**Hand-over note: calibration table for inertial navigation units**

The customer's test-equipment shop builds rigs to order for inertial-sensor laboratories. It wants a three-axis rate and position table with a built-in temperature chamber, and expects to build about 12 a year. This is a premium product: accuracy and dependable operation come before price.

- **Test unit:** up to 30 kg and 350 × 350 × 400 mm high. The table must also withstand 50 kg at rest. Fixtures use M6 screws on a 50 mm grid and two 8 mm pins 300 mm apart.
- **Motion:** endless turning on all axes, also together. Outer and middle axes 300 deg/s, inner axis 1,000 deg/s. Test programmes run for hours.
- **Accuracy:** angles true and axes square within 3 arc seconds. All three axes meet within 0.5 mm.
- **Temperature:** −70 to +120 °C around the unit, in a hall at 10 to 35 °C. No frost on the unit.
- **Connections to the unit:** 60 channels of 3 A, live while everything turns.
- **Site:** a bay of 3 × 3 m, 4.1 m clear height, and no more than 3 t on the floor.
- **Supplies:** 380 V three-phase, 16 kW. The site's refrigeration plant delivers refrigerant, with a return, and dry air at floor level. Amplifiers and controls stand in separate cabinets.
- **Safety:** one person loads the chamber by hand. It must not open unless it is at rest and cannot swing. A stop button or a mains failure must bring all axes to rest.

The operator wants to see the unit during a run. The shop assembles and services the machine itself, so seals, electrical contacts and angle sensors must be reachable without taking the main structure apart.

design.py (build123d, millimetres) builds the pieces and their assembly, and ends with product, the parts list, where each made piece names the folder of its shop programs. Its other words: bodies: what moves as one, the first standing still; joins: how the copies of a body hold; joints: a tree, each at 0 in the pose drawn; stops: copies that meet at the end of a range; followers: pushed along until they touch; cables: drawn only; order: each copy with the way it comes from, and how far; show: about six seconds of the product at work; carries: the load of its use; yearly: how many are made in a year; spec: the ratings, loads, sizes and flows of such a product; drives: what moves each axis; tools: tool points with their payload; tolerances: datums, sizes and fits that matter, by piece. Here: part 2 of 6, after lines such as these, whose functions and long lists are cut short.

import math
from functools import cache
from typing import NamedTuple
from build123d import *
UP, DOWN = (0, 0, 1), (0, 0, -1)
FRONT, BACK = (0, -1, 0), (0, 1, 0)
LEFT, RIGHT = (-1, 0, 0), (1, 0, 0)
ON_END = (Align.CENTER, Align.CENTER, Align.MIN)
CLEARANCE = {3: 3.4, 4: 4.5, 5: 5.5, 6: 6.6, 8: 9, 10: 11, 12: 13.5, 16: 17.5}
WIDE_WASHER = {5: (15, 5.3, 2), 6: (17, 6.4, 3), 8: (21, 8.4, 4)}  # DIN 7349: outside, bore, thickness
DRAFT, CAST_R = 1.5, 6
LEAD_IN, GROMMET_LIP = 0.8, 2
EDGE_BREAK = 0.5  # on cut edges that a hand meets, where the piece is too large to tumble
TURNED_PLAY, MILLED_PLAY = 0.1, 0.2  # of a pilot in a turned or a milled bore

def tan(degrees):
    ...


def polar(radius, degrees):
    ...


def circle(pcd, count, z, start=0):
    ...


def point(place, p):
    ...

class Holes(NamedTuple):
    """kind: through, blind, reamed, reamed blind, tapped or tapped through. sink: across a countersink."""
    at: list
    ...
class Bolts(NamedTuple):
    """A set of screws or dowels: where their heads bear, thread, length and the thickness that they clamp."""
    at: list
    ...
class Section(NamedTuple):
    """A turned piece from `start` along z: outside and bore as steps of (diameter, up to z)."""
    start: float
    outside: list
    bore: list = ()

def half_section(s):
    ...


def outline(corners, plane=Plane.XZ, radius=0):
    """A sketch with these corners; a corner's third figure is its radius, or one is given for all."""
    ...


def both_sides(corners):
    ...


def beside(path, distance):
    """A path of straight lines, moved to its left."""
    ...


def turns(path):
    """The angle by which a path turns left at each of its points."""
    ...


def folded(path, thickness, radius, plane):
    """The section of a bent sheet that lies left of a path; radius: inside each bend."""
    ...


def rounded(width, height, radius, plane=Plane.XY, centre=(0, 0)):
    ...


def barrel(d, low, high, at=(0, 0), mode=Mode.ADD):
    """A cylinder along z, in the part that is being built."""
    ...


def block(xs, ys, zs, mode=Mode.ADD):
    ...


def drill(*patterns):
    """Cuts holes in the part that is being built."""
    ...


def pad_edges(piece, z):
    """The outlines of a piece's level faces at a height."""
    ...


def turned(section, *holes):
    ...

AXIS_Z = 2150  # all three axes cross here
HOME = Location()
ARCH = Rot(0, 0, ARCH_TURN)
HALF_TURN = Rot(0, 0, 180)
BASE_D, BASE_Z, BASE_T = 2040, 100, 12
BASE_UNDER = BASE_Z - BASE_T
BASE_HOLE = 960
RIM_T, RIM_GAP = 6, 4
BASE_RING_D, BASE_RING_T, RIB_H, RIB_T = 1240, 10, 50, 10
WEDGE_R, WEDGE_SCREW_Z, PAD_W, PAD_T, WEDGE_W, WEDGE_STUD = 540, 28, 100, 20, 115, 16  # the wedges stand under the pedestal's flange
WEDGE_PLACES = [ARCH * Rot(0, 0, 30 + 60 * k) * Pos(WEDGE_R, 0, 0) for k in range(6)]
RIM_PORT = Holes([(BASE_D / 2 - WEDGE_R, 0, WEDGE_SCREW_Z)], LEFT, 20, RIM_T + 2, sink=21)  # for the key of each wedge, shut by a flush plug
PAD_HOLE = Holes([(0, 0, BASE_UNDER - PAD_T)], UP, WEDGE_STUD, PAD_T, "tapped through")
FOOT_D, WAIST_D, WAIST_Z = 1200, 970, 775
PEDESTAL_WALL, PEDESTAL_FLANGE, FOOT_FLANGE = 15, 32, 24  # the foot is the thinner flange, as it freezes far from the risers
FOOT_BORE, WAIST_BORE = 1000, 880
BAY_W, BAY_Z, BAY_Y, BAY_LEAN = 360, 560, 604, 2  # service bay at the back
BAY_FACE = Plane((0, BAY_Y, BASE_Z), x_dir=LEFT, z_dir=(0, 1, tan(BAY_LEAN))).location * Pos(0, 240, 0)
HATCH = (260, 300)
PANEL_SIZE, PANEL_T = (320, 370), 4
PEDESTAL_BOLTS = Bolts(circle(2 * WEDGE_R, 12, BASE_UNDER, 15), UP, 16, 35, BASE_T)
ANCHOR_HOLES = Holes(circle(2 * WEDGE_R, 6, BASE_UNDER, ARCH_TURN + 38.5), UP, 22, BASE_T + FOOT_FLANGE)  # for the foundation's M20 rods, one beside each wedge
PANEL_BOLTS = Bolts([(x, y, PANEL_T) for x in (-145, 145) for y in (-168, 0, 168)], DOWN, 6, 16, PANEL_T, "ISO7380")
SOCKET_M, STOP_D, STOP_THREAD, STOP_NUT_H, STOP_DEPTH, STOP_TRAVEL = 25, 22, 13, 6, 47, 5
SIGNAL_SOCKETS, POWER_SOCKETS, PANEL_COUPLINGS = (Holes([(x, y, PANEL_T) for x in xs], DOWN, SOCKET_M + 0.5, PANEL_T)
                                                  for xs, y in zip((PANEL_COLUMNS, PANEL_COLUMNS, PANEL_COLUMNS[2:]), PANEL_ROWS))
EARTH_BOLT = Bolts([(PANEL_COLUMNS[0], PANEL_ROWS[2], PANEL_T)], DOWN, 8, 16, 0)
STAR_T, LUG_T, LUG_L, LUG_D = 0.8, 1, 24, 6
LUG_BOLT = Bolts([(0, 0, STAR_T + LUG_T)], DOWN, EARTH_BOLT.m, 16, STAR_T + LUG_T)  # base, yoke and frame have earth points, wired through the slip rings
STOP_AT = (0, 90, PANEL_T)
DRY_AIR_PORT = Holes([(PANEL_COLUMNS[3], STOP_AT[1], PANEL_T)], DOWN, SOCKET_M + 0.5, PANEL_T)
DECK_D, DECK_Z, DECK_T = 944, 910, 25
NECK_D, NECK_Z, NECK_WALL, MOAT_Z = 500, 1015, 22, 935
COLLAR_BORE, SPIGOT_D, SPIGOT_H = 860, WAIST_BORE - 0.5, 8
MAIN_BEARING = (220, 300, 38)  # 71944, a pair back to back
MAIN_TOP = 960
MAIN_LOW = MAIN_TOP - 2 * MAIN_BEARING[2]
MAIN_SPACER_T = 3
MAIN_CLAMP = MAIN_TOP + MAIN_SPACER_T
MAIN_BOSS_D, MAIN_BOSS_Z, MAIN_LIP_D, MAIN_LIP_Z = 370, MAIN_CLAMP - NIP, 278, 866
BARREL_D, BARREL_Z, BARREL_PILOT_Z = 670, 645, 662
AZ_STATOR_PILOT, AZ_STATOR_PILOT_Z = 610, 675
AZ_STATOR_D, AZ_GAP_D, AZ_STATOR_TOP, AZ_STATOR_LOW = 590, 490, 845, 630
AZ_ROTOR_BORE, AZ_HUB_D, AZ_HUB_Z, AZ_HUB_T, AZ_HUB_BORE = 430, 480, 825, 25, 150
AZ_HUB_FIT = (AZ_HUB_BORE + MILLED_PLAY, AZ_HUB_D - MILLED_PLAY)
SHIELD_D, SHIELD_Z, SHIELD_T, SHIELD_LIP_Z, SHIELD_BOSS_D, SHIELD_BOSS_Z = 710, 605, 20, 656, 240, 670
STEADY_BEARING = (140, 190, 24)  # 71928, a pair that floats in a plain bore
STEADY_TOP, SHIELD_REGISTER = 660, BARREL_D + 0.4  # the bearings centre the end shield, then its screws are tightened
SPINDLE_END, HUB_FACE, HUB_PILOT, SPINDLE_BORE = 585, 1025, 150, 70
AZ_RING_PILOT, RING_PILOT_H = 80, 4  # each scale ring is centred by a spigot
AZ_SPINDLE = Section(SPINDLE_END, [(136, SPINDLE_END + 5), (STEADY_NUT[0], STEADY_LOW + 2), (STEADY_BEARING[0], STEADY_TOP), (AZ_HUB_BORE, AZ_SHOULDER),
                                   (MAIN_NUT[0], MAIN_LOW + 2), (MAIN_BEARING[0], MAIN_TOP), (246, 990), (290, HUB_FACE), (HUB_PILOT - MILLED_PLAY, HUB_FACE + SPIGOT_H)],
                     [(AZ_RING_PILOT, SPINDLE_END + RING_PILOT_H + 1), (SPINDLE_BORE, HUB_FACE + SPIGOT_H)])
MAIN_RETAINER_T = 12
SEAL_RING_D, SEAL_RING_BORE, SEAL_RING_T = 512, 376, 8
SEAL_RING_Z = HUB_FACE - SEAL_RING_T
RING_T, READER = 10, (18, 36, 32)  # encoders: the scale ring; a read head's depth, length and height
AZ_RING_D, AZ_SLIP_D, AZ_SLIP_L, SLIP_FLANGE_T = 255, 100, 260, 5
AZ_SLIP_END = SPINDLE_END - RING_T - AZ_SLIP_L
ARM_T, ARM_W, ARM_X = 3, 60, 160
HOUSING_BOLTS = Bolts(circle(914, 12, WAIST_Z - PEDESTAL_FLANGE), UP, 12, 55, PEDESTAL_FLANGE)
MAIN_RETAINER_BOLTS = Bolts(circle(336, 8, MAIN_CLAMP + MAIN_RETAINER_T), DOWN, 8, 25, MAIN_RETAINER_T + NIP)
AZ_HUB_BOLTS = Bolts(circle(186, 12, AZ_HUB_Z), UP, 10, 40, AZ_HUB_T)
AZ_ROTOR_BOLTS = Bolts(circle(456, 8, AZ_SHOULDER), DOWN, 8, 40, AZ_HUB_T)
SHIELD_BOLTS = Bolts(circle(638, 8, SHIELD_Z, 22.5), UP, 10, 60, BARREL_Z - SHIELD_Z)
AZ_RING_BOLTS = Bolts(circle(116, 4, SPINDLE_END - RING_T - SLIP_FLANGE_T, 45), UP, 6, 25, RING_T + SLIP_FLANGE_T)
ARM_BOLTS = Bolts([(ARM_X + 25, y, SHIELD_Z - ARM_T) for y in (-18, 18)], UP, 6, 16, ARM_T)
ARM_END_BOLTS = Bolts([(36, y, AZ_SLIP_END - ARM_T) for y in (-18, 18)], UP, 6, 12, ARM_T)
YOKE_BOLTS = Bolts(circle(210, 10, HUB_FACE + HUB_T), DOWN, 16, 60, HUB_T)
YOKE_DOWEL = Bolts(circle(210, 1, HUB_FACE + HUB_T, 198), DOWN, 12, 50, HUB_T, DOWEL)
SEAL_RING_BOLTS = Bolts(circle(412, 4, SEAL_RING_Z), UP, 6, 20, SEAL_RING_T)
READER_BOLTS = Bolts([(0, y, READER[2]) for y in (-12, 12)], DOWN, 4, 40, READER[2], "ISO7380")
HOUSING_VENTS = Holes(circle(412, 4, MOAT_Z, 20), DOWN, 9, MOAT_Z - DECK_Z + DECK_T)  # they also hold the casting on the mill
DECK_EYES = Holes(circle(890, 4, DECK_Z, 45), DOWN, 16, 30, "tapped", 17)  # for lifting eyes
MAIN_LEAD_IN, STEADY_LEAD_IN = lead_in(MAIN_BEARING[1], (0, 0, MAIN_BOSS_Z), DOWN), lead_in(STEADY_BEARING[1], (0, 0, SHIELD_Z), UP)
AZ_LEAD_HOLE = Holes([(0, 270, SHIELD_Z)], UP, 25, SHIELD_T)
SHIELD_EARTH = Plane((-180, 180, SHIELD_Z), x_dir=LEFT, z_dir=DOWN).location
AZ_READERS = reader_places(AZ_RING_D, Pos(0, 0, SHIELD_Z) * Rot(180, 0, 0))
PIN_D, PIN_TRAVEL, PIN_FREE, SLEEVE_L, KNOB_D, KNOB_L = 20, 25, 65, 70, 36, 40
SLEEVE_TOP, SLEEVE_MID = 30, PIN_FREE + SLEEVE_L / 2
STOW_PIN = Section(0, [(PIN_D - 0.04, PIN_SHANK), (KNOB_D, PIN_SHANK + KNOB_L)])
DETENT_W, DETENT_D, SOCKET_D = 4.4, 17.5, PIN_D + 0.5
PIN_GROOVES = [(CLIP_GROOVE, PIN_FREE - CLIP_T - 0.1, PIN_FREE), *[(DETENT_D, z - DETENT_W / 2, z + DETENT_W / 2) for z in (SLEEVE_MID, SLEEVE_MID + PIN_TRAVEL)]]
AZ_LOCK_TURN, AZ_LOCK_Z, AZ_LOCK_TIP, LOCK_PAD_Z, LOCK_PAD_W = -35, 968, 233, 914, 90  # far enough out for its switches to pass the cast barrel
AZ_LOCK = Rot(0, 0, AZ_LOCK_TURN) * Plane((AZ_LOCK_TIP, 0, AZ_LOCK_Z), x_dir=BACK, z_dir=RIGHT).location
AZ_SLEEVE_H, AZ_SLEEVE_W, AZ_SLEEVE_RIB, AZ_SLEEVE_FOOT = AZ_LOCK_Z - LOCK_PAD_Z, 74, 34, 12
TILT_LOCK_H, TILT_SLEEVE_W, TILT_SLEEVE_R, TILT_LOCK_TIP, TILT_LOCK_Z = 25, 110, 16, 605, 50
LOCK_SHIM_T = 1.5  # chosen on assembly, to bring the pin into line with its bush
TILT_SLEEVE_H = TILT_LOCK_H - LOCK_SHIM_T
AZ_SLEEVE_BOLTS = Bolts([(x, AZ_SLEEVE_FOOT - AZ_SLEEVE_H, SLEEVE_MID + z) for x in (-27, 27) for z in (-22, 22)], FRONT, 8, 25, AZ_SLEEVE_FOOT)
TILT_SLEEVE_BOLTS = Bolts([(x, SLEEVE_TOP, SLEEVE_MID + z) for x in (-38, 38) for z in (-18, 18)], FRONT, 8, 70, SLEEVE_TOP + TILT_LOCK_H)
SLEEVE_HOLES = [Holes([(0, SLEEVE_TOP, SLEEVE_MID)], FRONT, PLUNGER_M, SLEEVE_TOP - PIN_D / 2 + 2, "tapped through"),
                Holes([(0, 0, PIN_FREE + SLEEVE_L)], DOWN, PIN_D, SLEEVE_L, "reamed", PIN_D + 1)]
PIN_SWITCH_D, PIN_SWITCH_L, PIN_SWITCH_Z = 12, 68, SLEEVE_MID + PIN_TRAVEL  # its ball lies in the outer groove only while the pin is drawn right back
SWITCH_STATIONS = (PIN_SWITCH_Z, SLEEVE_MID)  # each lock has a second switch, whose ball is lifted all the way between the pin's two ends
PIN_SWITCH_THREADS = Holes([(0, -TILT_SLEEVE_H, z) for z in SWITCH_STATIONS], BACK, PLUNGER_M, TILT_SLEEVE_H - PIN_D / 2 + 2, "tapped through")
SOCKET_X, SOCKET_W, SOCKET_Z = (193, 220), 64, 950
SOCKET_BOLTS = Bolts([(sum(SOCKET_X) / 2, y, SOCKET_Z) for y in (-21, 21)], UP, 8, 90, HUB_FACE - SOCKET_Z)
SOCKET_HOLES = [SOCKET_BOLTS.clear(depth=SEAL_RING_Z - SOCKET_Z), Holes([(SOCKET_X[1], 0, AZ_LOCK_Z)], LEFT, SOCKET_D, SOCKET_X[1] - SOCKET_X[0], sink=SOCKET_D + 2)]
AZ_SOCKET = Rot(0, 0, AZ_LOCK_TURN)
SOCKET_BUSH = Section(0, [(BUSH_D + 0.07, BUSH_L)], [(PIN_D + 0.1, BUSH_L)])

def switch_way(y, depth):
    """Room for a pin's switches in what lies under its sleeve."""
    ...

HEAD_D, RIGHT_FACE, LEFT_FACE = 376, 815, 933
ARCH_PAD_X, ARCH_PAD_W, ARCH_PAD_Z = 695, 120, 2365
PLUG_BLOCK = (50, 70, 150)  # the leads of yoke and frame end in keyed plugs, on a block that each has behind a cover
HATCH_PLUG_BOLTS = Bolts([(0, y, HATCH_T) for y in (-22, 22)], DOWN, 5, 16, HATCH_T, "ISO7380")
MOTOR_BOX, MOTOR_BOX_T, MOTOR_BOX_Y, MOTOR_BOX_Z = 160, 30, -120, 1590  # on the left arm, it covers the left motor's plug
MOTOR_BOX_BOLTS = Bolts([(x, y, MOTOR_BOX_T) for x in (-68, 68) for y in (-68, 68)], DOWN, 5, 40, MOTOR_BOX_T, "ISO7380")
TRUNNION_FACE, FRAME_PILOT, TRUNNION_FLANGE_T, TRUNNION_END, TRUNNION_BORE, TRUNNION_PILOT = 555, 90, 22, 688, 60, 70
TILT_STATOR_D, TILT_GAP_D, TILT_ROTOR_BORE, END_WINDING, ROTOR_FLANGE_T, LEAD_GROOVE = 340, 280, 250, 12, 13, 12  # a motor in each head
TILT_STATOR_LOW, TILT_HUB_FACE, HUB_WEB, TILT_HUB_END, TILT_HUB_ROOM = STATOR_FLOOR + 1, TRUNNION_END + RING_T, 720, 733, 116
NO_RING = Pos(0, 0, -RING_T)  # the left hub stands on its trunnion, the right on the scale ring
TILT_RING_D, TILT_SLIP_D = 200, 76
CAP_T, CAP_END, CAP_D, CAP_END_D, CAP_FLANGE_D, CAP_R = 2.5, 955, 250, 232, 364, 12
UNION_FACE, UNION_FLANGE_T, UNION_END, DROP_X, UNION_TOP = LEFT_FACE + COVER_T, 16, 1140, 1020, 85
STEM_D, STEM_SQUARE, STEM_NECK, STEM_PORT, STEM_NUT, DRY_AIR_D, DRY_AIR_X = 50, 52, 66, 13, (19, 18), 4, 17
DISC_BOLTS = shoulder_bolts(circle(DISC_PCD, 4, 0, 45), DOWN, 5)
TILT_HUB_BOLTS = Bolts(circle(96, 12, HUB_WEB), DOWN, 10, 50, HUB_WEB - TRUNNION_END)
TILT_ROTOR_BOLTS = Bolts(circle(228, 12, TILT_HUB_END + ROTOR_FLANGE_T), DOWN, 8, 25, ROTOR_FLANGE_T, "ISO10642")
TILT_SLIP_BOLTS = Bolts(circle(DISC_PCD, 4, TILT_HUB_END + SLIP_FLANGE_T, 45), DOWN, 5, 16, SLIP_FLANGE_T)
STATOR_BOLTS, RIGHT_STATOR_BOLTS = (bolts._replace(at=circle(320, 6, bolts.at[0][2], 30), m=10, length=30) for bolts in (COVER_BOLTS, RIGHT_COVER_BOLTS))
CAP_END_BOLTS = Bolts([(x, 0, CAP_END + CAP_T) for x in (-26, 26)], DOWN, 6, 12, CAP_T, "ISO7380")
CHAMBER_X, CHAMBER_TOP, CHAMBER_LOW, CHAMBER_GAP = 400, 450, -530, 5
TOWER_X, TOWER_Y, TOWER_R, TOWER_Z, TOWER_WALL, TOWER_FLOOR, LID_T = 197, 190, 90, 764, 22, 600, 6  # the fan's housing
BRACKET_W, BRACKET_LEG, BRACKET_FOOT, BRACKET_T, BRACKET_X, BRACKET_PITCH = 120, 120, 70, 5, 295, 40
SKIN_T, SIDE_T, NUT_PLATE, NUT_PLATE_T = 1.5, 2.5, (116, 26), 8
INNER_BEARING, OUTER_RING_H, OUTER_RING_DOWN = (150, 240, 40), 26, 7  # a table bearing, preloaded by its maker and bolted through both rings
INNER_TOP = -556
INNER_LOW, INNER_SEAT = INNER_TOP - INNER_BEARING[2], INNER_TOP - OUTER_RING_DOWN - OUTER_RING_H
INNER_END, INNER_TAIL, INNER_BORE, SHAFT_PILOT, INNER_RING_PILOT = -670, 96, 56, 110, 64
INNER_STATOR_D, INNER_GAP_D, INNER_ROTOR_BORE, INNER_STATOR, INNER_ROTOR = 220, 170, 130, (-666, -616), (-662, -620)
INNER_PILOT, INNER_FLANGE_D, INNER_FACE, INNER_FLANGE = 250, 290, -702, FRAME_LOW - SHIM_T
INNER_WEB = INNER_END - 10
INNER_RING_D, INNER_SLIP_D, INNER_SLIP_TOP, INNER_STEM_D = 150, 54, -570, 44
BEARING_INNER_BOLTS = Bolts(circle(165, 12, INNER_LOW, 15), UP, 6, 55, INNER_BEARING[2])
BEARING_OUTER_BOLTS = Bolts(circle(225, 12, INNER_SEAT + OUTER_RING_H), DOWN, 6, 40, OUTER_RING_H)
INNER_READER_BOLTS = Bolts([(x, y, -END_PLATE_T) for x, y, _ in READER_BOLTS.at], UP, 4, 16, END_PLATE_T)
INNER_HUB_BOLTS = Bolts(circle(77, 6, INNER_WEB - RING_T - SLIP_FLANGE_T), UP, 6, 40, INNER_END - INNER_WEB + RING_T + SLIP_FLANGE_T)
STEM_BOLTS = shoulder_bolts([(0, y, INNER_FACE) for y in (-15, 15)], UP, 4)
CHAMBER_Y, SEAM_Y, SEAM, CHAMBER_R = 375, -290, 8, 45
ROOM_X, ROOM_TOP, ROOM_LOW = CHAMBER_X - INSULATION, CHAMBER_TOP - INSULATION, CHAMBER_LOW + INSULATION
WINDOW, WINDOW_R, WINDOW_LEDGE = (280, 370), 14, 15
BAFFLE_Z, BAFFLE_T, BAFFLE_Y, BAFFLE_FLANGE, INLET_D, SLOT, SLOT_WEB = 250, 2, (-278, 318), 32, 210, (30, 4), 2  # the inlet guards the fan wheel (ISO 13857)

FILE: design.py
BAFFLE_EARTH = Plane((280, 70, BAFFLE_Z), x_dir=RIGHT, z_dir=DOWN).location
BAFFLE_EARTH_BOLT = Bolts([(0, 0, -BAFFLE_T)], UP, EARTH_BOLT.m, 12, BAFFLE_T)
HEATER_D, COIL_X, COIL_Y, COIL_TOP = 290, 270, (155, 245), ROOM_TOP - 2
COIL_ROW, COIL_TIER = 28, 34
HEATER_BOLTS = Bolts(circle(HEATER_D, 3, BAFFLE_Z, 30), UP, 5, 10, BAFFLE_T, "ISO7380")
COIL_BOLTS = Bolts([(x, sum(COIL_Y) / 2, BAFFLE_Z) for x in (-COIL_X + 8, COIL_X - 8)], UP, 5, 10, BAFFLE_T, "ISO7380")
SENSOR_M, SENSOR_STUD, SENSOR_NUT = 5, 8, (8, 4.7)
PROBE_HOLE = Holes([(240, -160, BAFFLE_Z + BAFFLE_T)], DOWN, CLEARANCE[SENSOR_M], BAFFLE_T)
CUT_OUT_HOLE, CUT_OUT_H = Holes([(200, -60, BAFFLE_Z)], UP, CLEARANCE[SENSOR_M], BAFFLE_T), 14  # it hangs in the room, where a finger resets it
FAN_D, FAN_FLANGE_T, FAN_TOP, FAN_SHAFT, FAN_END, WHEEL_D, WHEEL_Z = 110, 8, 735, 12, 325, 250, (258, 345)
FAN_BOLTS = Bolts(circle(134, 4, TOWER_FLOOR + FAN_FLANGE_T, 45), DOWN, 6, 25, FAN_FLANGE_T)
FAN_NECK, FAN_FLAT = 28, 5
WHEEL_BOLT = Bolts([(0, 0, FAN_END - 5)], UP, 5, 16, 5)
HINGE_OUT, HINGE_L, HINGE_W, LEAF_T, KNUCKLE_D, DOOR_SWING = 12, 80, 34, 6, 18, 100
HINGE_PIN, HINGE_LUG = 8, 20
HINGE_PLACES = [Pos(-CHAMBER_X - HINGE_OUT, SEAM_Y, z) for z in (340, 0, -340)]
HINGE_BOLT_Y, HINGE_BAR = 25, (16, 25)  # a bar from top to bottom behind each row of leaves
HINGE_BOLTS = [Bolts([(HINGE_OUT - LEAF_T, y, z) for z in (-26, 26)], RIGHT, 5, 16, LEAF_T + SIDE_T, "ISO7380") for y in (HINGE_BOLT_Y, -HINGE_BOLT_Y)]  # chamber, door
HINGE_BAR_PLACES = [HOME, Pos(0, -2 * HINGE_BOLT_Y, 0)]
LATCH_Y, LATCH_REACH, LATCH_T, LATCH_SWING, KEEPER_D, HOOK_D = -325, 60, 4, 45, 10, 28
LATCH_PLACES = [Plane((CHAMBER_X, LATCH_Y, z), x_dir=BACK, z_dir=RIGHT).location for z in (310, -420)]
LATCH_BOLTS = Bolts([(-25, y, LATCH_T) for y in (-16, 16)], DOWN, 5, 12, LATCH_T + SIDE_T, "ISO7380")
KEEPER_BOLTS = Bolts([(LATCH_REACH + 4, y, LATCH_T) for y in (-26, 26)], DOWN, 5, 12, LATCH_T + SIDE_T, "ISO7380")
CATCH_AT, CATCH_D, CATCH_Z, CATCH_TRAVEL = (15.3, -36), 10, (6.5, 15), 5.5  # a sprung button stands in each lever's way
SWITCH_SIZE, TONGUE_OFF, TONGUE_T, LOCK_BOLT_D, LOCK_BOLT, LOCK_BOLT_Z, LOCK_TRAVEL = (30, 130, 30), 40, 4, 8, (-22, 8), 16, 12
SWITCH_AT = Plane((CHAMBER_X, SEAM_Y + TONGUE_OFF / 2, -10), x_dir=BACK, z_dir=RIGHT).location
TONGUE_AT = SWITCH_AT * Pos(-TONGUE_OFF, 0, 0)
SWITCH_BOLTS = Bolts([(0, y, LATCH_T) for y in (-55, 55)], DOWN, 5, 12, LATCH_T + SIDE_T, "ISO7380")
TONGUE_BOLTS = SWITCH_BOLTS._replace(at=[(0, y, LATCH_T) for y in (-22, 22)])
STRIP_T, STRIP_Z, KEEPER_STRIP, LATCH_STRIP = 6, (-460, 350), (-277, -253), (-358, -302)  # tapped strips behind the right side
LOOP_PORT_Y, LOOP_PORT_Z, FOAM_RUN = (-190, -345), -440, -360  # chamber, door
LOOP_PORTS = [Holes([(-CHAMBER_X, y, LOOP_PORT_Z)], RIGHT, 16, SIDE_T) for y in LOOP_PORT_Y]
FLOOR_PORT_X = -150
FLOOR_PORT = Holes([(FLOOR_PORT_X, LOOP_PORT_Y[0], CHAMBER_LOW)], UP, 16, SKIN_T)
WINDOW_LEAD = [[(x, y, z) for x, z in way] for y, way in zip(LOOP_PORT_Y, (  # it lies in the foam
    [(FLOOR_PORT_X, CHAMBER_LOW - 30), (FLOOR_PORT_X, -490), (FOAM_RUN, -490), (FOAM_RUN, LOOP_PORT_Z), (-CHAMBER_X, LOOP_PORT_Z)],
    [(-CHAMBER_X, LOOP_PORT_Z), (FOAM_RUN, LOOP_PORT_Z), (FOAM_RUN, -200), (-WINDOW[0] / 2, -200)]))]
BACK_WEIGHT, BACK_WEIGHT_T, BACK_WEIGHT_Z = (740, 250), 12, 270  # inside the back wall, it balances the door and part of the inner drive about the tilt axis
EYE_M, EYE_Y = 8, -250
EYE_PLACES = [Pos(x, EYE_Y, z) * Rot(0, a, 0) for x in (-365, 365) for z, a in ((CHAMBER_TOP, 0), (CHAMBER_LOW, 180))]
EYE_NUT_D = 28

# ---------------------------------------------------------------- fixed arch and its lines; x, z in the arch's plane
TUBE = (80, 140, 4)  # in the plane, across it, wall
ARCH_X, POST_X, ARCH_KNEE, SPLIT_Z, SHOULDER_Z, CROWN_Z, LEG_SLOPE, ROOF_SLOPE = 1223, 742, 1310, 1895, 2920, 3287, 58, 43
FLANGE_T, FLANGE_X, FLANGE_W, FOOT_X, FOOT_W, FOOT_T, WAY_D = 12, (-40, 96), 204, (-785, -604), 220, 12, 40
CROWN_D, CROWN_FLAT, CROWN_BORE, CROWN_H = 240, 97, 176, 84
CROWN_TOP, ROOF_Z = CROWN_Z + CROWN_H / 2, CROWN_Z + TUBE[0] / 2
CROWN = Section(CROWN_TOP - CROWN_H, [(CROWN_D, CROWN_TOP)], [(CROWN_BORE, CROWN_TOP)])
LEG_PATH = [(-POST_X, BASE_Z + FOOT_T), (-POST_X, ARCH_KNEE - (ARCH_X - POST_X) * tan(LEG_SLOPE)), (-ARCH_X, ARCH_KNEE), (-ARCH_X, SPLIT_Z - FLANGE_T)]
ROOF_PATH = [(-ARCH_X, SPLIT_Z + FLANGE_T), (-ARCH_X, SHOULDER_Z), (-ARCH_X + (CROWN_Z - SHOULDER_Z) / tan(ROOF_SLOPE), CROWN_Z), (-CROWN_FLAT, CROWN_Z)]
LEGS = [ARCH, ARCH * HALF_TURN]
FLANGE_PLACES = [ARCH * Pos(x, 0, SPLIT_Z) for x in (-ARCH_X, ARCH_X)]
FLANGE_BOLTS = Bolts([(x, y, FLANGE_T) for x in (-20, 29, 78) for y in (-86, 86)], DOWN, 10, 25, FLANGE_T)
FOOT_BOLTS = Bolts([(x, y, BASE_Z + FOOT_T) for x in (-762, -630) for y in (-92, 92)], DOWN, 12, 25, FOOT_T)
BRACE_Z, BRACE_T, BRACE_GAP = 560, 4, 6
BRACE_X, BRACE_Y = TUBE[0] / 2 - POST_X, TUBE[1] / 2 - 2 * TUBE[2]
GUSSET_PLACES = [leg * Pos(0, side * (BRACE_Y - BRACE_T / 2), 0) for leg in LEGS for side in (-1, 1)]
LINE_D, LINE_WALL, LINE_Y, LINE_OFF, LINE_R, LINE_Z, LINE_END = 68, 1.5, 36, 86, 140, 3520, -445
LAGGING_BORE, TAPE_T, BAND_W, BAND_BACK = 30, 1.5, 30, 60  # foam tape closes the joints of the jackets at their bends
LINE_ROUTE = beside([*LEG_PATH[:3], *ROOF_PATH[1:3]], LINE_OFF)
LINE_PATH = [(LINE_ROUTE[0][0], BASE_Z), *LINE_ROUTE[1:4], (LINE_ROUTE[3][0] + (LINE_Z - LINE_ROUTE[3][1]) / tan(ROOF_SLOPE), LINE_Z), (LINE_END, LINE_Z)]
STRAP_W, STRAP_T, STRAP_LAP, SADDLE_T = 50, 1.5, 40, 20
LEG_STRAPS, ROOF_STRAPS = {0: (90,), 1: (260, 650), 2: (247,)}, {0: (283, 753), 1: (290,)}  # member: how far along it
POST_T, POST_W, POST_FACE, POST_FOOT = 5, 164, -455, 60
POST_BOLTS = Bolts([(POST_FACE + 38, k * BRACKET_PITCH, ROOF_Z + POST_T) for k in (-1, 0, 1)], DOWN, 8, 20, POST_T + TUBE[2])  # into a nut plate in the beam
LAMP_X, LAMP_Y, LAMP_Z, LAMP_D, LAMP_L, LAMP_M, LAMP_BRACKET = -265, -77, 3455, 50, 165, 20, (70, 4)
LAMP_BOLTS = Bolts([(LAMP_X + k * BRACKET_PITCH / 2, -35, ROOF_Z + LAMP_BRACKET[1]) for k in (-1, 1)], DOWN, 8, 16, LAMP_BRACKET[1] + TUBE[2])
LAMP_STUD, LAMP_NUT_H = 12, 6
LAMP_HOLE = Holes([(LAMP_X, LAMP_Y, LAMP_Z)], BACK, LAMP_M, LAMP_BRACKET[1], "tapped through")
LAMP_PORT = Holes([(LAMP_X - 70, 0, ROOF_Z)], DOWN, LAMP_M, TUBE[2], "tapped through")
HEADER_X, SWIVEL_TOP, SWIVEL_FLANGE_T, SWIVEL_D = -170, 3645, 20, 168
CROWN_SHIM_T = 3  # chosen on assembly: the union is set onto the azimuth axis, whatever the welded arch's error
SWIVEL_GRIP = CROWN_SHIM_T + SWIVEL_FLANGE_T + WIDE_WASHER[8][2]
SWIVEL_BOLTS = Bolts(circle(208, 4, CROWN_TOP + SWIVEL_GRIP, 45), DOWN, 8, 40, SWIVEL_GRIP)

# ---------------------------------------------------------------- turning arch
HOOP_TUBE = (50, 80, 4)
HOOP_FOOT_T, HOOP_SHOULDER, HOOP_Z = 10, 2896, 3060
HOOP_X = ARCH_PAD_X - (HOOP_Z - HOOP_SHOULDER) / tan(ROOF_SLOPE)
HOOP_PATH = [(-ARCH_PAD_X, ARCH_PAD_Z + HOOP_FOOT_T), (-ARCH_PAD_X, HOOP_SHOULDER), (-HOOP_X, HOOP_Z), (HOOP_X, HOOP_Z), (ARCH_PAD_X, HOOP_SHOULDER)]
HOOP_FOOT_BOLTS = Bolts([(-ARCH_PAD_X + x, y, ARCH_PAD_Z + HOOP_FOOT_T) for x in (-44, 44) for y in (-44, 44)], DOWN, 8, 25, HOOP_FOOT_T)
MANIFOLD_W, MANIFOLD_Z, MANIFOLD_TOP, MANIFOLD_R, SEAT_T, SEAT_LOW = 130, 3100, 3232, 12, 3, 3042
MANIFOLD_ROOM, MANIFOLD_MID, MANIFOLD_WAY, DROP_IN, CROWN_STEM_END = 84, 3160, 44, 10, 3190  # a spanner reaches the stem's nuts from both sides
MANIFOLD_COVER, MANIFOLD_COVER_T = (104, 116), 2
MANIFOLD_FACES = [turn * Plane((0, -MANIFOLD_W / 2, MANIFOLD_MID), x_dir=RIGHT, z_dir=FRONT).location for turn in (HOME, HALF_TURN)]
MANIFOLD_COVER_BOLTS = Bolts([(x, y, MANIFOLD_COVER_T) for x in (-30, 0, 30) for y in (-51, 51)], DOWN, 4, 8, MANIFOLD_COVER_T, "ISO7380")
CROWN_DISC = Pos(0, 0, MANIFOLD_TOP)
MANIFOLD_GRIP = SEAT_T + WIDE_WASHER[6][2]
MANIFOLD_BOLTS = Bolts([(x, y, MANIFOLD_Z - MANIFOLD_GRIP) for x in (-42, 42) for y in (-53, 53)], UP, 6, 16, MANIFOLD_GRIP)
DROP_D, DROP_OFF, DROP_R = 50, 70, 100
DROP_KNEE = beside(HOOP_PATH, DROP_OFF)[2]
DROP_PATH = [(-DROP_X, AXIS_Z + UNION_TOP), (-DROP_X, DROP_KNEE[1] - (DROP_X + DROP_KNEE[0]) * tan(ROOF_SLOPE)), DROP_KNEE, (DROP_IN - MANIFOLD_W / 2, DROP_KNEE[1])]
HOOP_STRAPS = {1: (130,)}
MANIFOLD_HOLES = [MANIFOLD_BOLTS.tapped(), DISC_BOLTS.tapped().moved(CROWN_DISC), *(MANIFOLD_COVER_BOLTS.tapped().moved(face) for face in MANIFOLD_FACES)]
MANIFOLD_WINDOW = Holes([(0, -MANIFOLD_W / 2, MANIFOLD_MID)], BACK, MANIFOLD_ROOM, MANIFOLD_W)
MANIFOLD_ROOF = Holes([(0, 0, MANIFOLD_TOP)], DOWN, STEM_NECK + 6, MANIFOLD_TOP - MANIFOLD_MID)
MANIFOLD_WAYS = [Holes([(-MANIFOLD_W / 2, 0, DROP_KNEE[1])], RIGHT, d, depth) for d, depth in ((MANIFOLD_WAY, MANIFOLD_W / 2), (DROP_D + 1, DROP_IN + 2))]


def member_place(path, k):
    """x runs along member k of an arch, y outward and z to the front."""
    (x0, z0), (x1, z1) = path[k:k + 2]
    return Plane((x0, 0, z0), x_dir=(x1 - x0, 0, z1 - z0), z_dir=FRONT).location


def member_cut(path, k):
    """Length and the two mitres of member k."""
    return math.dist(*path[k:k + 2]), turns(path)[k] / 2, -turns(path)[k + 1] / 2


def strap_places(path, straps):
    return [member_place(path, k) * Pos(x, 0, 0) for k in straps for x in straps[k]]


def strap_bolts(tube):
    return [Bolts([(0, tube[0] / 2 - STRAP_LAP + 14, side * (tube[1] / 2 + STRAP_T))], (0, 0, -side), 4, 6, STRAP_T, "ISO7380") for side in (-1, 1)]


def strap_holes(tube, stations):
    return [bolts.tapped(tube[2]).moved(Pos(x, 0, 0)) for x in stations for bolts in strap_bolts(tube)]


def in_places(holes, places):
    return [holes.moved(place) for place in places]


# ================================================================ base
BASE_PLATE_HOLES = [*in_places(FOOT_BOLTS.tapped(BASE_T), LEGS), ANCHOR_HOLES._replace(depth=BASE_T, sink=ANCHOR_HOLES.d + 2 * EDGE_BREAK)]
LAMP_WAY = point(ARCH, (-POST_X, 0, 0))  # for the lamp's cable
RIM_PORTS = in_places(RIM_PORT, WEDGE_PLACES)
HOSE_WAYS = Holes([(LINE_PATH[0][0], y, BASE_UNDER) for y in (-LINE_Y, LINE_Y)], UP, WAY_D, BASE_T).moved(ARCH)


def make_base_plate(edge=EDGE_BREAK):
    with BuildPart() as plate:
        with BuildSketch(Plane.XY.offset(BASE_UNDER)):
            Circle(BASE_D / 2)
            Circle(BASE_HOLE / 2, mode=Mode.SUBTRACT)
            with Locations(LAMP_WAY):
                Circle(WAY_D / 2, mode=Mode.SUBTRACT)
        extrude(amount=BASE_T)
        if edge:
            chamfer(plate.faces().sort_by(Axis.Z)[-1].outer_wire().edges(), edge)
            chamfer(plate.faces().sort_by(Axis.Z)[0].inner_wires().edges(), edge)
        drill(PEDESTAL_BOLTS.clear(), HOSE_WAYS, *BASE_PLATE_HOLES)
    return plate.part


def hoop(d, thickness, low, *holes):
    with BuildPart() as ring:
        with BuildSketch(Plane.XY.offset(low)):
            Circle(d / 2)
            Circle(d / 2 - thickness, mode=Mode.SUBTRACT)
        extrude(amount=BASE_UNDER - low)
        chamfer(ring.edges().group_by(Axis.Z)[0], EDGE_BREAK)
        drill(*holes)
    return ring.part


def make_base_rim():
    return hoop(BASE_D, RIM_T, RIM_GAP, *RIM_PORTS)


def make_rim_plug():
    with BuildPart() as plug:
        barrel(RIM_PORT.d + 0.4, -RIM_T, 0)
        block((-0.6, 0.6), (-4, 4), (-3, 0), Mode.SUBTRACT)  # to prise it out
    return plug.part


def make_base_ring():
    return hoop(BASE_RING_D, BASE_RING_T, BASE_UNDER - RIB_H)


RIB_EDGE = [(BASE_RING_D / 2, BASE_UNDER - RIB_H), (BASE_D / 2 - RIM_T - 0.5, BASE_UNDER - 0.7 * RIB_H)]  # its free edge, from ring to rim


def make_base_rib(edge=EDGE_BREAK):
    with BuildPart() as rib:
        extrude(outline([*RIB_EDGE, *((x, BASE_UNDER) for x, _ in RIB_EDGE[::-1])]), RIB_T / 2, both=True)
        if edge:
            chamfer(rib.faces().sort_by(Axis.Z)[0].edges().sort_by(SortBy.LENGTH)[-2:], edge)
    return rib.part


def make_levelling_pad():
    with BuildPart() as pad:
        extrude(rounded(PAD_W, PAD_W, 10, Plane.XY.offset(BASE_UNDER - PAD_T)), PAD_T)
        drill(PAD_HOLE)
    return pad.part


def make_levelling_wedge():
    top = BASE_UNDER - PAD_T
    with BuildPart() as wedge:
        extrude(rounded(WEDGE_W, WEDGE_W, 8), top)
        with Locations(Location((0, 0, top / 2), (0, 6, 0))):  # the sliding wedge and its screw
            Box(WEDGE_W + 8, WEDGE_W - 30, 18)
        head = Plane((WEDGE_W / 2 + 20, 0, WEDGE_SCREW_Z), z_dir=RIGHT)
        with Locations(head):
            barrel(18, -20, 0)
        with BuildSketch(head):
            RegularPolygon(5, 6, major_radius=False)
        extrude(amount=-8, mode=Mode.SUBTRACT)
        barrel(WEDGE_STUD, top, top + PAD_T - 3)
    return wedge.part


# ================================================================ pedestal
def cone_radius(z):
    return FOOT_D / 2 - (FOOT_D - WAIST_D) / 2 * (z - BASE_Z) / (WAIST_Z - BASE_Z)


def bay(inset, low):
    top = BAY_Z - inset
    lean = (top - BASE_Z) * tan(BAY_LEAN)
    with BuildPart() as box:
        for z, less in ((low, (low - BASE_Z) * tan(BAY_LEAN)), (top, lean)):
            with BuildSketch(Plane.XY.offset(z)):
                Rectangle(BAY_W - 2 * (inset + less), BAY_Y - inset - less, align=(Align.CENTER, Align.MIN))
        loft(ruled=True)
    return box.part


def pedestal_body():
    with BuildPart() as body:
        revolve(outline([(0, BASE_Z), (FOOT_D / 2, BASE_Z), (WAIST_D / 2, WAIST_Z), (0, WAIST_Z)]), Axis.Z)
        add(bay(0, BASE_Z))
    return body.part


def pedestal_room(stock=0, past=0):
    low, high = BASE_Z + FOOT_FLANGE, WAIST_Z - PEDESTAL_FLANGE
    with BuildPart() as room:
        revolve(outline([(0, low), (cone_radius(low) - PEDESTAL_WALL, low, CAST_R), (cone_radius(high) - PEDESTAL_WALL, high, CAST_R), (0, high)]), Axis.Z)
        add(bay(PEDESTAL_WALL, low))
        barrel(FOOT_BORE, BASE_Z - past, low)
        barrel(WAIST_BORE - 2 * stock, high, WAIST_Z + past)
        extrude(rounded(*HATCH, 30, Plane(BAY_FACE)), -2 * PEDESTAL_WALL)
    return room.part


PEDESTAL_HOLES = [HOUSING_BOLTS.clear(), PEDESTAL_BOLTS.tapped(FOOT_FLANGE), PANEL_BOLTS.tapped(PEDESTAL_WALL).moved(BAY_FACE),
                  ANCHOR_HOLES._replace(depth=FOOT_FLANGE).moved(Pos(0, 0, BASE_T))]


def make_pedestal():
    with BuildPart() as pedestal:
        add(pedestal_body())
        add(pedestal_room(), mode=Mode.SUBTRACT)
        drill(*PEDESTAL_HOLES)
    return pedestal.part


PANEL_PORTS = [SIGNAL_SOCKETS, POWER_SOCKETS, PANEL_COUPLINGS, DRY_AIR_PORT]
PANEL_HOLES = [EARTH_BOLT.tapped(PANEL_T)]


def make_connector_panel(edge=EDGE_BREAK):
    with BuildPart() as panel:
        extrude(rounded(*PANEL_SIZE, 12), PANEL_T)
        if edge:
            chamfer(panel.edges().group_by(Axis.Z)[-1], edge)
        drill(PANEL_BOLTS.clear(), Holes([STOP_AT], DOWN, STOP_D + 0.3, PANEL_T), *PANEL_PORTS, *PANEL_HOLES)
    return panel.part


def make_socket():
    with BuildPart() as socket:
        with BuildSketch():
            RegularPolygon(16, 6, major_radius=False)
        extrude(amount=4)
        barrel(SOCKET_M, -22, 0)
        barrel(27, 4, 18)
        barrel(21, 6, 18, mode=Mode.SUBTRACT)
        block((9, 11), (-1.5, 1.5), (6, 18))  # key
        with Locations((0, 0, 6)), PolarLocations(6, 8):
            Cylinder(0.8, 8, align=ON_END)
    return socket.part


def make_coupling():
    with BuildPart() as coupling:
        with BuildSketch():
            RegularPolygon(16, 6, major_radius=False)
        extrude(amount=10)
        barrel(SOCKET_M, -22, 0)
        barrel(24, 10, 40)
        barrel(12, -22, 40, mode=Mode.SUBTRACT)
    return coupling.part


def make_earth_washer():
    return flat_ring(15, 8.4, 0, STAR_T)


def make_earth_lug():
    with BuildPart() as lug:
        barrel(15, 0, LUG_T)
        block((-2, 2), (0, LUG_L), (0, LUG_T))
        with Locations((0, LUG_L - 5, LUG_D / 2)):
            Cylinder(LUG_D / 2, 10, rotation=(90, 0, 0))
        barrel(8.4, 0, LUG_T, mode=Mode.SUBTRACT)
    return lug.part


def hex_nut(thread, across, height):
    with BuildPart() as nut:
        with BuildSketch():
            RegularPolygon(across / 2, 6, major_radius=False)
            Circle(thread / 2, mode=Mode.SUBTRACT)
        extrude(amount=height)
    return nut.part


def make_stop_body():
    with BuildPart() as collar:
        barrel(29.5, 0, 11)
        fillet(collar.edges().group_by(Axis.Z)[-1], 1.2)
        barrel(STOP_D, -STOP_THREAD, 0)
        barrel(18.2, 4, 11, mode=Mode.SUBTRACT)
    return collar.part


def make_stop_head():
    with BuildPart() as head:
        barrel(40, 20, 39)
        fillet(head.edges().group_by(Axis.Z)[-1], 9)
        barrel(18, 4 + STOP_TRAVEL, 20)
    return head.part


def make_stop_nut():
    return flat_ring(29, STOP_D, -PANEL_T - STOP_NUT_H, STOP_NUT_H)


def make_stop_contacts():
    with BuildPart() as contacts:
        extrude(rounded(30, 30, 2, Plane.XY.offset(-STOP_THREAD)), -6)
        block((-10, 10), (-19, 19), (-STOP_DEPTH, -STOP_THREAD - 6))
    return contacts.part


# ================================================================ azimuth axis
DECK_UNDER = DECK_Z - DECK_T


def housing_section(s=0):
    """Half the section of the azimuth housing; s: stock on the faces that are machined."""
    neck, moat, boss, seat = NECK_D / 2, NECK_D / 2 - NECK_WALL, MAIN_BOSS_D / 2, MAIN_BEARING[1] / 2 - s
    barrel_r, pilot, spigot = BARREL_D / 2, AZ_STATOR_PILOT / 2 - s, SPIGOT_D / 2 + s
    led_in = lambda r, z: [(r, z)] if s else [(r - 1, z), (r, z + 1)]
    return [(WAIST_D / 2, WAIST_Z), (DECK_D / 2, DECK_Z), (neck + 1, DECK_Z, CAST_R), (neck - 1, NECK_Z + s), (moat, NECK_Z + s), (moat - 2, MOAT_Z, CAST_R),
            (boss + 2, MOAT_Z, CAST_R), (boss, MAIN_BOSS_Z + s),
            (seat, MAIN_BOSS_Z + s), (seat, MAIN_LOW + s), (MAIN_LIP_D / 2, MAIN_LOW + s), (MAIN_LIP_D / 2, MAIN_LIP_Z), (boss - 8, MAIN_LIP_Z), (boss, DECK_UNDER, CAST_R),
            (AZ_STATOR_D / 2 + 4, DECK_UNDER, CAST_R), (AZ_STATOR_D / 2 + 7, AZ_STATOR_PILOT_Z - s), (pilot, AZ_STATOR_PILOT_Z - s), (pilot, BARREL_Z - s),
            *led_in(barrel_r + s, BARREL_Z - s),
            (barrel_r + s, BARREL_PILOT_Z - s), (barrel_r + 4, BARREL_PILOT_Z - s), (barrel_r + 4, BARREL_PILOT_Z + 20), (barrel_r - 12, BARREL_PILOT_Z + 60),
            (barrel_r - 12, DECK_UNDER, CAST_R),
            (COLLAR_BORE / 2, DECK_UNDER, CAST_R), (COLLAR_BORE / 2, WAIST_Z - SPIGOT_H), *led_in(spigot, WAIST_Z - SPIGOT_H), (spigot, WAIST_Z - s),
            *([(WAIST_D / 2, WAIST_Z - s)] if s else [])]


def housing_casting(stock=0):
    with BuildPart() as casting:
        revolve(outline(list(dict.fromkeys(housing_section(stock)))), Axis.Z)
        with Locations((0, 0, WAIST_Z + 20)), PolarLocations((BARREL_D - 30 + COLLAR_BORE + 10) / 4, 6):
            Box((COLLAR_BORE + 10 - BARREL_D + 30) / 2, 18, DECK_UNDER - WAIST_Z - 19, align=ON_END)  # ribs
        with BuildSketch(Plane.XY.offset(DECK_Z)):
            with Locations(Location(polar(AZ_LOCK_TIP + SLEEVE_MID, AZ_LOCK_TURN), AZ_LOCK_TURN)):
                RectangleRounded(LOCK_PAD_W, LOCK_PAD_W, 10)
        extrude(amount=LOCK_PAD_Z - DECK_Z + stock, taper=5)
    return casting.part


HOUSING_HOLES = [HOUSING_BOLTS.tapped(), MAIN_RETAINER_BOLTS.tapped(), SHIELD_BOLTS.tapped(), AZ_SLEEVE_BOLTS.tapped().moved(AZ_LOCK),
                 Holes([(0, 0, NECK_D / 2 + 1 - AZ_LOCK_TIP)], DOWN, SOCKET_D, NECK_WALL + 4).moved(AZ_LOCK),
                 switch_way(AZ_SLEEVE_H, LOCK_PAD_Z - DECK_UNDER + CAST_R).moved(AZ_LOCK), DECK_EYES]  # right through the fillet at the barrel


def make_azimuth_housing():
    with BuildPart() as housing:
        add(housing_casting())
        chamfer(pad_edges(housing, LOCK_PAD_Z).edges(), EDGE_BREAK)
        drill(HOUSING_VENTS, MAIN_LEAD_IN, *HOUSING_HOLES)
    return housing.part


AZ_SPINDLE_HOLES = [YOKE_BOLTS.tapped(), YOKE_DOWEL.seat(), AZ_HUB_BOLTS.tapped(), AZ_RING_BOLTS.tapped()]


def make_azimuth_spindle():
    return turned(AZ_SPINDLE, *AZ_SPINDLE_HOLES)


def flat_ring(d, bore, low, thickness, *holes, edge=0):
    with BuildPart() as ring:
        with BuildSketch(Plane.XY.offset(low)):
            Circle(d / 2)
            if bore:
                Circle(bore / 2, mode=Mode.SUBTRACT)
        extrude(amount=thickness)
        if edge:
            chamfer(ring.faces().sort_by(Axis.Z)[-1].outer_wire().edges(), edge)
        drill(*holes)
    return ring.part


def make_azimuth_spacer(stock=0):
    return flat_ring(MAIN_BEARING[1] - 0.5, MAIN_LIP_D, MAIN_TOP - stock, MAIN_SPACER_T + 2 * stock)


def make_azimuth_retainer():
    return flat_ring(MAIN_BOSS_D, MAIN_LIP_D, MAIN_CLAMP, MAIN_RETAINER_T, MAIN_RETAINER_BOLTS.clear())


AZ_HUB_HOLES = [AZ_HUB_BOLTS.clear(), AZ_ROTOR_BOLTS.clear()]

def make_azimuth_rotor_hub(stock=0):
    lightening = Holes(circle(320, 8, AZ_HUB_Z, 22.5), UP, 76, AZ_HUB_T)
    return flat_ring(AZ_HUB_FIT[1] + 2 * stock, AZ_HUB_FIT[0] - 2 * stock, AZ_HUB_Z, AZ_HUB_T, lightening, *AZ_HUB_HOLES)


def shield_section(s=0):
    seat, web, land = STEADY_BEARING[1] / 2 - s, SHIELD_Z + SHIELD_T, AZ_STATOR_PILOT / 2 - 5
    lip = SHIELD_REGISTER / 2 - s
    return [(seat, SHIELD_Z - s), (SHIELD_D / 2 + s * tan(DRAFT), SHIELD_Z - s), (SHIELD_D / 2 - (SHIELD_LIP_Z - SHIELD_Z) * tan(DRAFT), SHIELD_LIP_Z), (lip, SHIELD_LIP_Z),
            (lip - s / 6, AZ_STATOR_LOW + s), (land + s, AZ_STATOR_LOW + s), (land - 5, web), (SHIELD_BOSS_D / 2 + 6, web, CAST_R), (SHIELD_BOSS_D / 2, SHIELD_BOSS_Z),
            (seat, SHIELD_BOSS_Z)]


SHIELD_HOLES = [SHIELD_BOLTS.clear(depth=AZ_STATOR_LOW - SHIELD_Z), ARM_BOLTS.tapped(SHIELD_T), AZ_LEAD_HOLE, *in_places(READER_BOLTS.tapped(), AZ_READERS),
                LUG_BOLT.tapped(SHIELD_T).moved(SHIELD_EARTH)]


def make_end_shield():
    with BuildPart() as shield:
        revolve(outline(shield_section()), Axis.Z)
        drill(STEADY_LEAD_IN, *SHIELD_HOLES)
    return shield.part


def make_torque_arm():
    with BuildPart() as arm:
        extrude(folded([(ARM_X + 42, SHIELD_Z), (ARM_X, SHIELD_Z), (ARM_X, AZ_SLIP_END), (22, AZ_SLIP_END)], ARM_T, ARM_T, Plane.XZ), ARM_W / 2, both=True)
        drill(ARM_BOLTS.clear(), ARM_END_BOLTS.clear())
    return arm.part


SEAL_RING_HOLES = [SEAL_RING_BOLTS.clear(), SOCKET_BOLTS.clear(SEAL_RING_Z - SOCKET_Z).moved(AZ_SOCKET)]


def make_labyrinth_ring():
    return flat_ring(SEAL_RING_D, SEAL_RING_BORE, SEAL_RING_Z, SEAL_RING_T, *SEAL_RING_HOLES)


# ================================================================ bought drive parts, to their catalogue sizes
@cache
def bearing_ring(size, outer):
    """One ring of an angular-contact ball bearing; the inner one carries the balls."""
    bore, d, width = size
    section, pitch = (d - bore) / 2, (d + bore) / 4
    land, ball = 0.3 * section, 0.26 * section
    with BuildPart() as ring:
        low, high = (d / 2 - land, d / 2) if outer else (bore / 2, bore / 2 + land)
        revolve(outline([(low, 0), (high, 0), (high, width), (low, width)], radius=1), Axis.Z)
        if outer:
            with Locations((0, 0, width / 2)):
                Torus(pitch, ball + 0.04, mode=Mode.SUBTRACT)
        else:
            with Locations((0, 0, width / 2)):
                Torus(pitch, ball)  # the row of balls in its cage
    return ring.part


def table_bearing_ring(outer):
    """The inner ring reaches into a groove of the outer, where the two rows of balls lie"""
    bore, d, _ = INNER_BEARING
    split, mid = (bore + d) / 2, INNER_SEAT + OUTER_RING_H / 2
    with BuildPart() as ring:
        if outer:
            add(turned(Section(INNER_SEAT, [(d, INNER_SEAT + OUTER_RING_H)], [(split + 2, INNER_SEAT + OUTER_RING_H)]), BEARING_OUTER_BOLTS.clear()))
        else:
            add(turned(Section(INNER_LOW, [(split - 2, INNER_TOP)], [(bore, INNER_TOP)]), BEARING_INNER_BOLTS.clear()))
        with Locations((0, 0, mid)):
            Torus(split / 2, 7 + 0.04 * outer, mode=Mode.SUBTRACT if outer else Mode.ADD)
    return ring.part


@cache
def lock_nut(size):
    thread, _, d, height = size
    with BuildPart() as nut:
        revolve(outline([(thread / 2, 0), (d / 2 - 4, 0), (d / 2, 3), (d / 2, height), (thread / 2, height)]), Axis.Z)
        with PolarLocations(d / 2, 4):
            Box(8, 12, 2 * height, mode=Mode.SUBTRACT)
    return nut.part


def stator(d, gap_d, span):
    """A laminated stack between potted end windings."""
    low, high = span
    with BuildPart() as stack:
        revolve(outline([(gap_d / 2 + 0.5, low + 4), (gap_d / 2 + 3, low), (d / 2 - LEAD_IN, low), (d / 2, low + LEAD_IN),
                         (d / 2, high - LEAD_IN), (d / 2 - LEAD_IN, high), (gap_d / 2 + 3, high), (gap_d / 2 + 0.5, high - 4)]), Axis.Z)
    return stack.part


def rotor(gap_d, bore, span, poles):
    low, high = span
    with BuildPart() as ring:
        barrel(gap_d - 1, low, high)
        barrel(bore, low, high, mode=Mode.SUBTRACT)
        with Locations((0, 0, low)), PolarLocations(gap_d / 2, poles):
            Box(6, 2, high - low, align=ON_END, mode=Mode.SUBTRACT)  # gaps between the magnets
    return ring.part


def make_azimuth_stator():
    with BuildPart() as unit:
        add(stator(AZ_STATOR_D, AZ_GAP_D, (AZ_STATOR_LOW, AZ_STATOR_TOP)))
        add(flat_ring(BARREL_D - 2, AZ_STATOR_D - 20, AZ_STATOR_LOW, BARREL_Z - AZ_STATOR_LOW))
        add(flat_ring(AZ_STATOR_PILOT - 0.25, AZ_STATOR_D - 20, BARREL_Z, AZ_STATOR_PILOT_Z - BARREL_Z - 5))
        drill(SHIELD_BOLTS.clear(AZ_STATOR_LOW - SHIELD_Z))
    return unit.part


def make_azimuth_rotor():
    with BuildPart() as unit:
        add(rotor(AZ_GAP_D, AZ_ROTOR_BORE, (BARREL_Z, AZ_HUB_Z), 44))
        add(flat_ring(AZ_GAP_D - 7, AZ_HUB_D, AZ_HUB_Z, 4))  # pilot
        drill(AZ_ROTOR_BOLTS.tapped())
    return unit.part


def tilt_stator(face, bolts, down):
    with BuildPart() as unit:
        add(stator(TILT_STATOR_D - 0.15, TILT_GAP_D, (TILT_STATOR_LOW, face)))
        with Locations((down * TILT_STATOR_D / 2, 0, TILT_STATOR_LOW)):  # the leads lie in this groove while it goes in
            Box(2 * LEAD_GROOVE, 2 * LEAD_GROOVE, face - TILT_STATOR_LOW, align=ON_END, mode=Mode.SUBTRACT)
        drill(bolts.tapped())
    return unit.part


def make_tilt_stator():
    return tilt_stator(LEFT_FACE, STATOR_BOLTS, -1)


def make_right_tilt_stator():
    return tilt_stator(RIGHT_FACE, RIGHT_STATOR_BOLTS, 1)


def tilt_rotor(face, hub):
    with BuildPart() as unit:
        add(rotor(TILT_GAP_D, TILT_ROTOR_BORE, (TILT_STATOR_LOW + END_WINDING, face - END_WINDING), 40))
        add(hub * flat_ring(TILT_ROTOR_BORE + 2, 206, TILT_HUB_END, ROTOR_FLANGE_T, TILT_ROTOR_BOLTS.clear()))
    return unit.part


def make_tilt_rotor():
    return tilt_rotor(LEFT_FACE, NO_RING)


def make_right_tilt_rotor():
    return tilt_rotor(RIGHT_FACE, HOME)


def make_inner_stator():
    return stator(INNER_STATOR_D, INNER_GAP_D, INNER_STATOR)


def make_inner_rotor():
    return rotor(INNER_GAP_D, INNER_ROTOR_BORE, INNER_ROTOR, 24)


def make_azimuth_encoder_ring():
    top = SPINDLE_END + RING_PILOT_H
    return turned(Section(SPINDLE_END - RING_T, [(AZ_RING_D, SPINDLE_END), (AZ_RING_PILOT - TURNED_PLAY, top)], [(SPINDLE_BORE, top)]), AZ_RING_BOLTS.clear(SLIP_FLANGE_T))


def make_tilt_encoder_ring():
    section = Section(TRUNNION_END - RING_PILOT_H, [(TRUNNION_PILOT - TURNED_PLAY, TRUNNION_END), (TILT_RING_D, TILT_HUB_FACE)],
                      [(TRUNNION_BORE, TILT_HUB_FACE - RING_PILOT_H - 1), (TRUNNION_PILOT, TILT_HUB_FACE)])
    return turned(section, TILT_HUB_BOLTS.clear(HUB_WEB - TILT_HUB_FACE))


def make_inner_encoder_ring():
    top = INNER_WEB + RING_PILOT_H
    return turned(Section(INNER_WEB - RING_T, [(INNER_RING_D, INNER_WEB), (INNER_RING_PILOT - TURNED_PLAY, top)], [(INNER_BORE, top)]), INNER_HUB_BOLTS.clear(SLIP_FLANGE_T, RING_T))


def read_head(holes):
    with BuildPart() as head:
        extrude(rounded(*READER[:2], 2), READER[2])
        drill(holes)
    return head.part


def make_read_head():
    return read_head(READER_BOLTS.clear())


def make_inner_read_head():
    return read_head(INNER_READER_BOLTS.tapped())


def slip_rotor(flange_d, face, way, drum_d, length, bolts):
    """The flange and ring drum of a slip ring that stands off `face` along z (way 1) or against it."""
    with BuildPart() as drum:
        barrel(flange_d, *sorted((face, face + way * SLIP_FLANGE_T)))
        barrel(drum_d, *sorted((face, face + way * length)))
        drill(bolts.clear(depth=SLIP_FLANGE_T))
    return drum.part


def slip_stator(d, face, way, drum_d, length, bolts):
    with BuildPart() as case:
        barrel(d, *sorted((face + way * (SLIP_FLANGE_T + 10), face + way * length)))
        barrel(drum_d + 0.1, *sorted((face, face + way * (length - 19.9))), mode=Mode.SUBTRACT)
        drill(bolts.tapped())
    return case.part


def make_azimuth_slip_rotor():
    return slip_rotor(132, SPINDLE_END - RING_T, -1, 66, AZ_SLIP_L - 20, AZ_RING_BOLTS)


def make_azimuth_slip_stator():
    return slip_stator(AZ_SLIP_D, SPINDLE_END - RING_T, -1, 66, AZ_SLIP_L, ARM_END_BOLTS)


def make_tilt_slip_rotor():
    with BuildPart() as drum:
        add(slip_rotor(142, TILT_HUB_END, 1, 50, CAP_END - TILT_HUB_END - 20, TILT_SLIP_BOLTS))
        barrel(TILT_HUB_ROOM - TURNED_PLAY, TILT_HUB_END - 2, TILT_HUB_END)  # pilot
    return drum.part


def make_tilt_slip_stator():
    return slip_stator(TILT_SLIP_D, TILT_HUB_END, 1, 50, CAP_END - TILT_HUB_END, CAP_END_BOLTS)


def stem_bearing(d, end, mode=Mode.ADD):
    play = 0.1 * (mode is Mode.SUBTRACT)
    barrel(d + 4 + play, end - 6 - play, end + play, mode=mode)


def make_inner_slip_case():
    face = INNER_WEB - RING_T
    with BuildPart() as case:
        barrel(92, face - SLIP_FLANGE_T, face)
        barrel(INNER_SLIP_D, face, INNER_SLIP_TOP)
        barrel(INNER_STEM_D + 0.1, face - SLIP_FLANGE_T, INNER_SLIP_TOP - 9.9, mode=Mode.SUBTRACT)
        stem_bearing(INNER_STEM_D, INNER_SLIP_TOP - 10, Mode.SUBTRACT)
        drill(INNER_HUB_BOLTS.clear(depth=SLIP_FLANGE_T))
    return case.part


def make_inner_slip_stem():
    with BuildPart() as stem:
        barrel(INNER_STEM_D, INNER_FACE, INNER_SLIP_TOP - 10)
        stem_bearing(INNER_STEM_D, INNER_SLIP_TOP - 10)
        drill(STEM_BOLTS.tapped())
    return stem.part


def make_plug_block():
    with BuildPart() as plugs:
        extrude(rounded(*PLUG_BLOCK[:2], 4), -PLUG_BLOCK[2])
        with BuildSketch(Plane.YZ):  # the joints between its plugs
            with Locations(*[(0, -k * PLUG_BLOCK[2] / 5) for k in range(1, 4)]):
                Rectangle(PLUG_BLOCK[1] - 12, 1)
        extrude(amount=PLUG_BLOCK[0] / 2, both=True, mode=Mode.SUBTRACT)
        drill(HATCH_PLUG_BOLTS.tapped())
    return plugs.part


def make_motor_plug_box():
    with BuildPart() as box:
        extrude(rounded(MOTOR_BOX, MOTOR_BOX, 8), MOTOR_BOX_T)
        fillet(box.edges().group_by(Axis.Z)[-1], 3)
        extrude(rounded(MOTOR_BOX - 44, MOTOR_BOX - 44, 8), MOTOR_BOX_T - 3, mode=Mode.SUBTRACT)
        drill(MOTOR_BOX_BOLTS.clear())
    return box.part


# ================================================================ stow locks
@cache
def make_stow_pin():
    with BuildPart() as pin:
        revolve(outline(half_section(STOW_PIN)), Axis.Z)
        for d, low, high in PIN_GROOVES:
            add(flat_ring(PIN_D + 1, d, low, high - low), mode=Mode.SUBTRACT)
    return pin.part


AZ_SWITCH_ROOM = Holes([(0, -AZ_SLEEVE_H, z) for z in SWITCH_STATIONS], BACK, PIN_SWITCH_D + 2, AZ_SLEEVE_H - TILT_SLEEVE_H)
AZ_SLEEVE_HOLES = [AZ_SLEEVE_BOLTS.clear(), *SLEEVE_HOLES, AZ_SWITCH_ROOM, PIN_SWITCH_THREADS]
TILT_SLEEVE_HOLES = [TILT_SLEEVE_BOLTS.clear(depth=SLEEVE_TOP + TILT_SLEEVE_H), *SLEEVE_HOLES, PIN_SWITCH_THREADS]


def make_azimuth_lock_sleeve():
    foot = AZ_SLEEVE_FOOT - AZ_SLEEVE_H
    with BuildPart() as sleeve:
        extrude(outline(both_sides([(AZ_SLEEVE_W / 2, -AZ_SLEEVE_H), (AZ_SLEEVE_W / 2, foot), (AZ_SLEEVE_RIB / 2, foot), (AZ_SLEEVE_RIB / 2, SLEEVE_TOP)]),
                        Plane.XY.offset(PIN_FREE)), SLEEVE_L)
        drill(*AZ_SLEEVE_HOLES)
    return sleeve.part


def make_tilt_lock_sleeve():
    with BuildPart() as sleeve:
        extrude(rounded(TILT_SLEEVE_W, SLEEVE_L, TILT_SLEEVE_R, Plane.XZ.offset(-SLEEVE_TOP), (0, SLEEVE_MID)), SLEEVE_TOP + TILT_SLEEVE_H)
        drill(*TILT_SLEEVE_HOLES)
    return sleeve.part


def make_lock_shim():
    with BuildPart() as shim:
        extrude(rounded(TILT_SLEEVE_W, SLEEVE_L, TILT_SLEEVE_R, Plane.XZ.offset(TILT_SLEEVE_H), (0, SLEEVE_MID)), LOCK_SHIM_T)
        drill(TILT_SLEEVE_BOLTS.clear(SLEEVE_TOP + TILT_SLEEVE_H), switch_way(TILT_SLEEVE_H, LOCK_SHIM_T))
    return shim.part


def make_socket_block():
    with BuildPart() as socket:
        block(SOCKET_X, (-SOCKET_W / 2, SOCKET_W / 2), (SOCKET_Z, SEAL_RING_Z))
        drill(*SOCKET_HOLES)
    return socket.part


def make_socket_bush():
    return turned(SOCKET_BUSH)
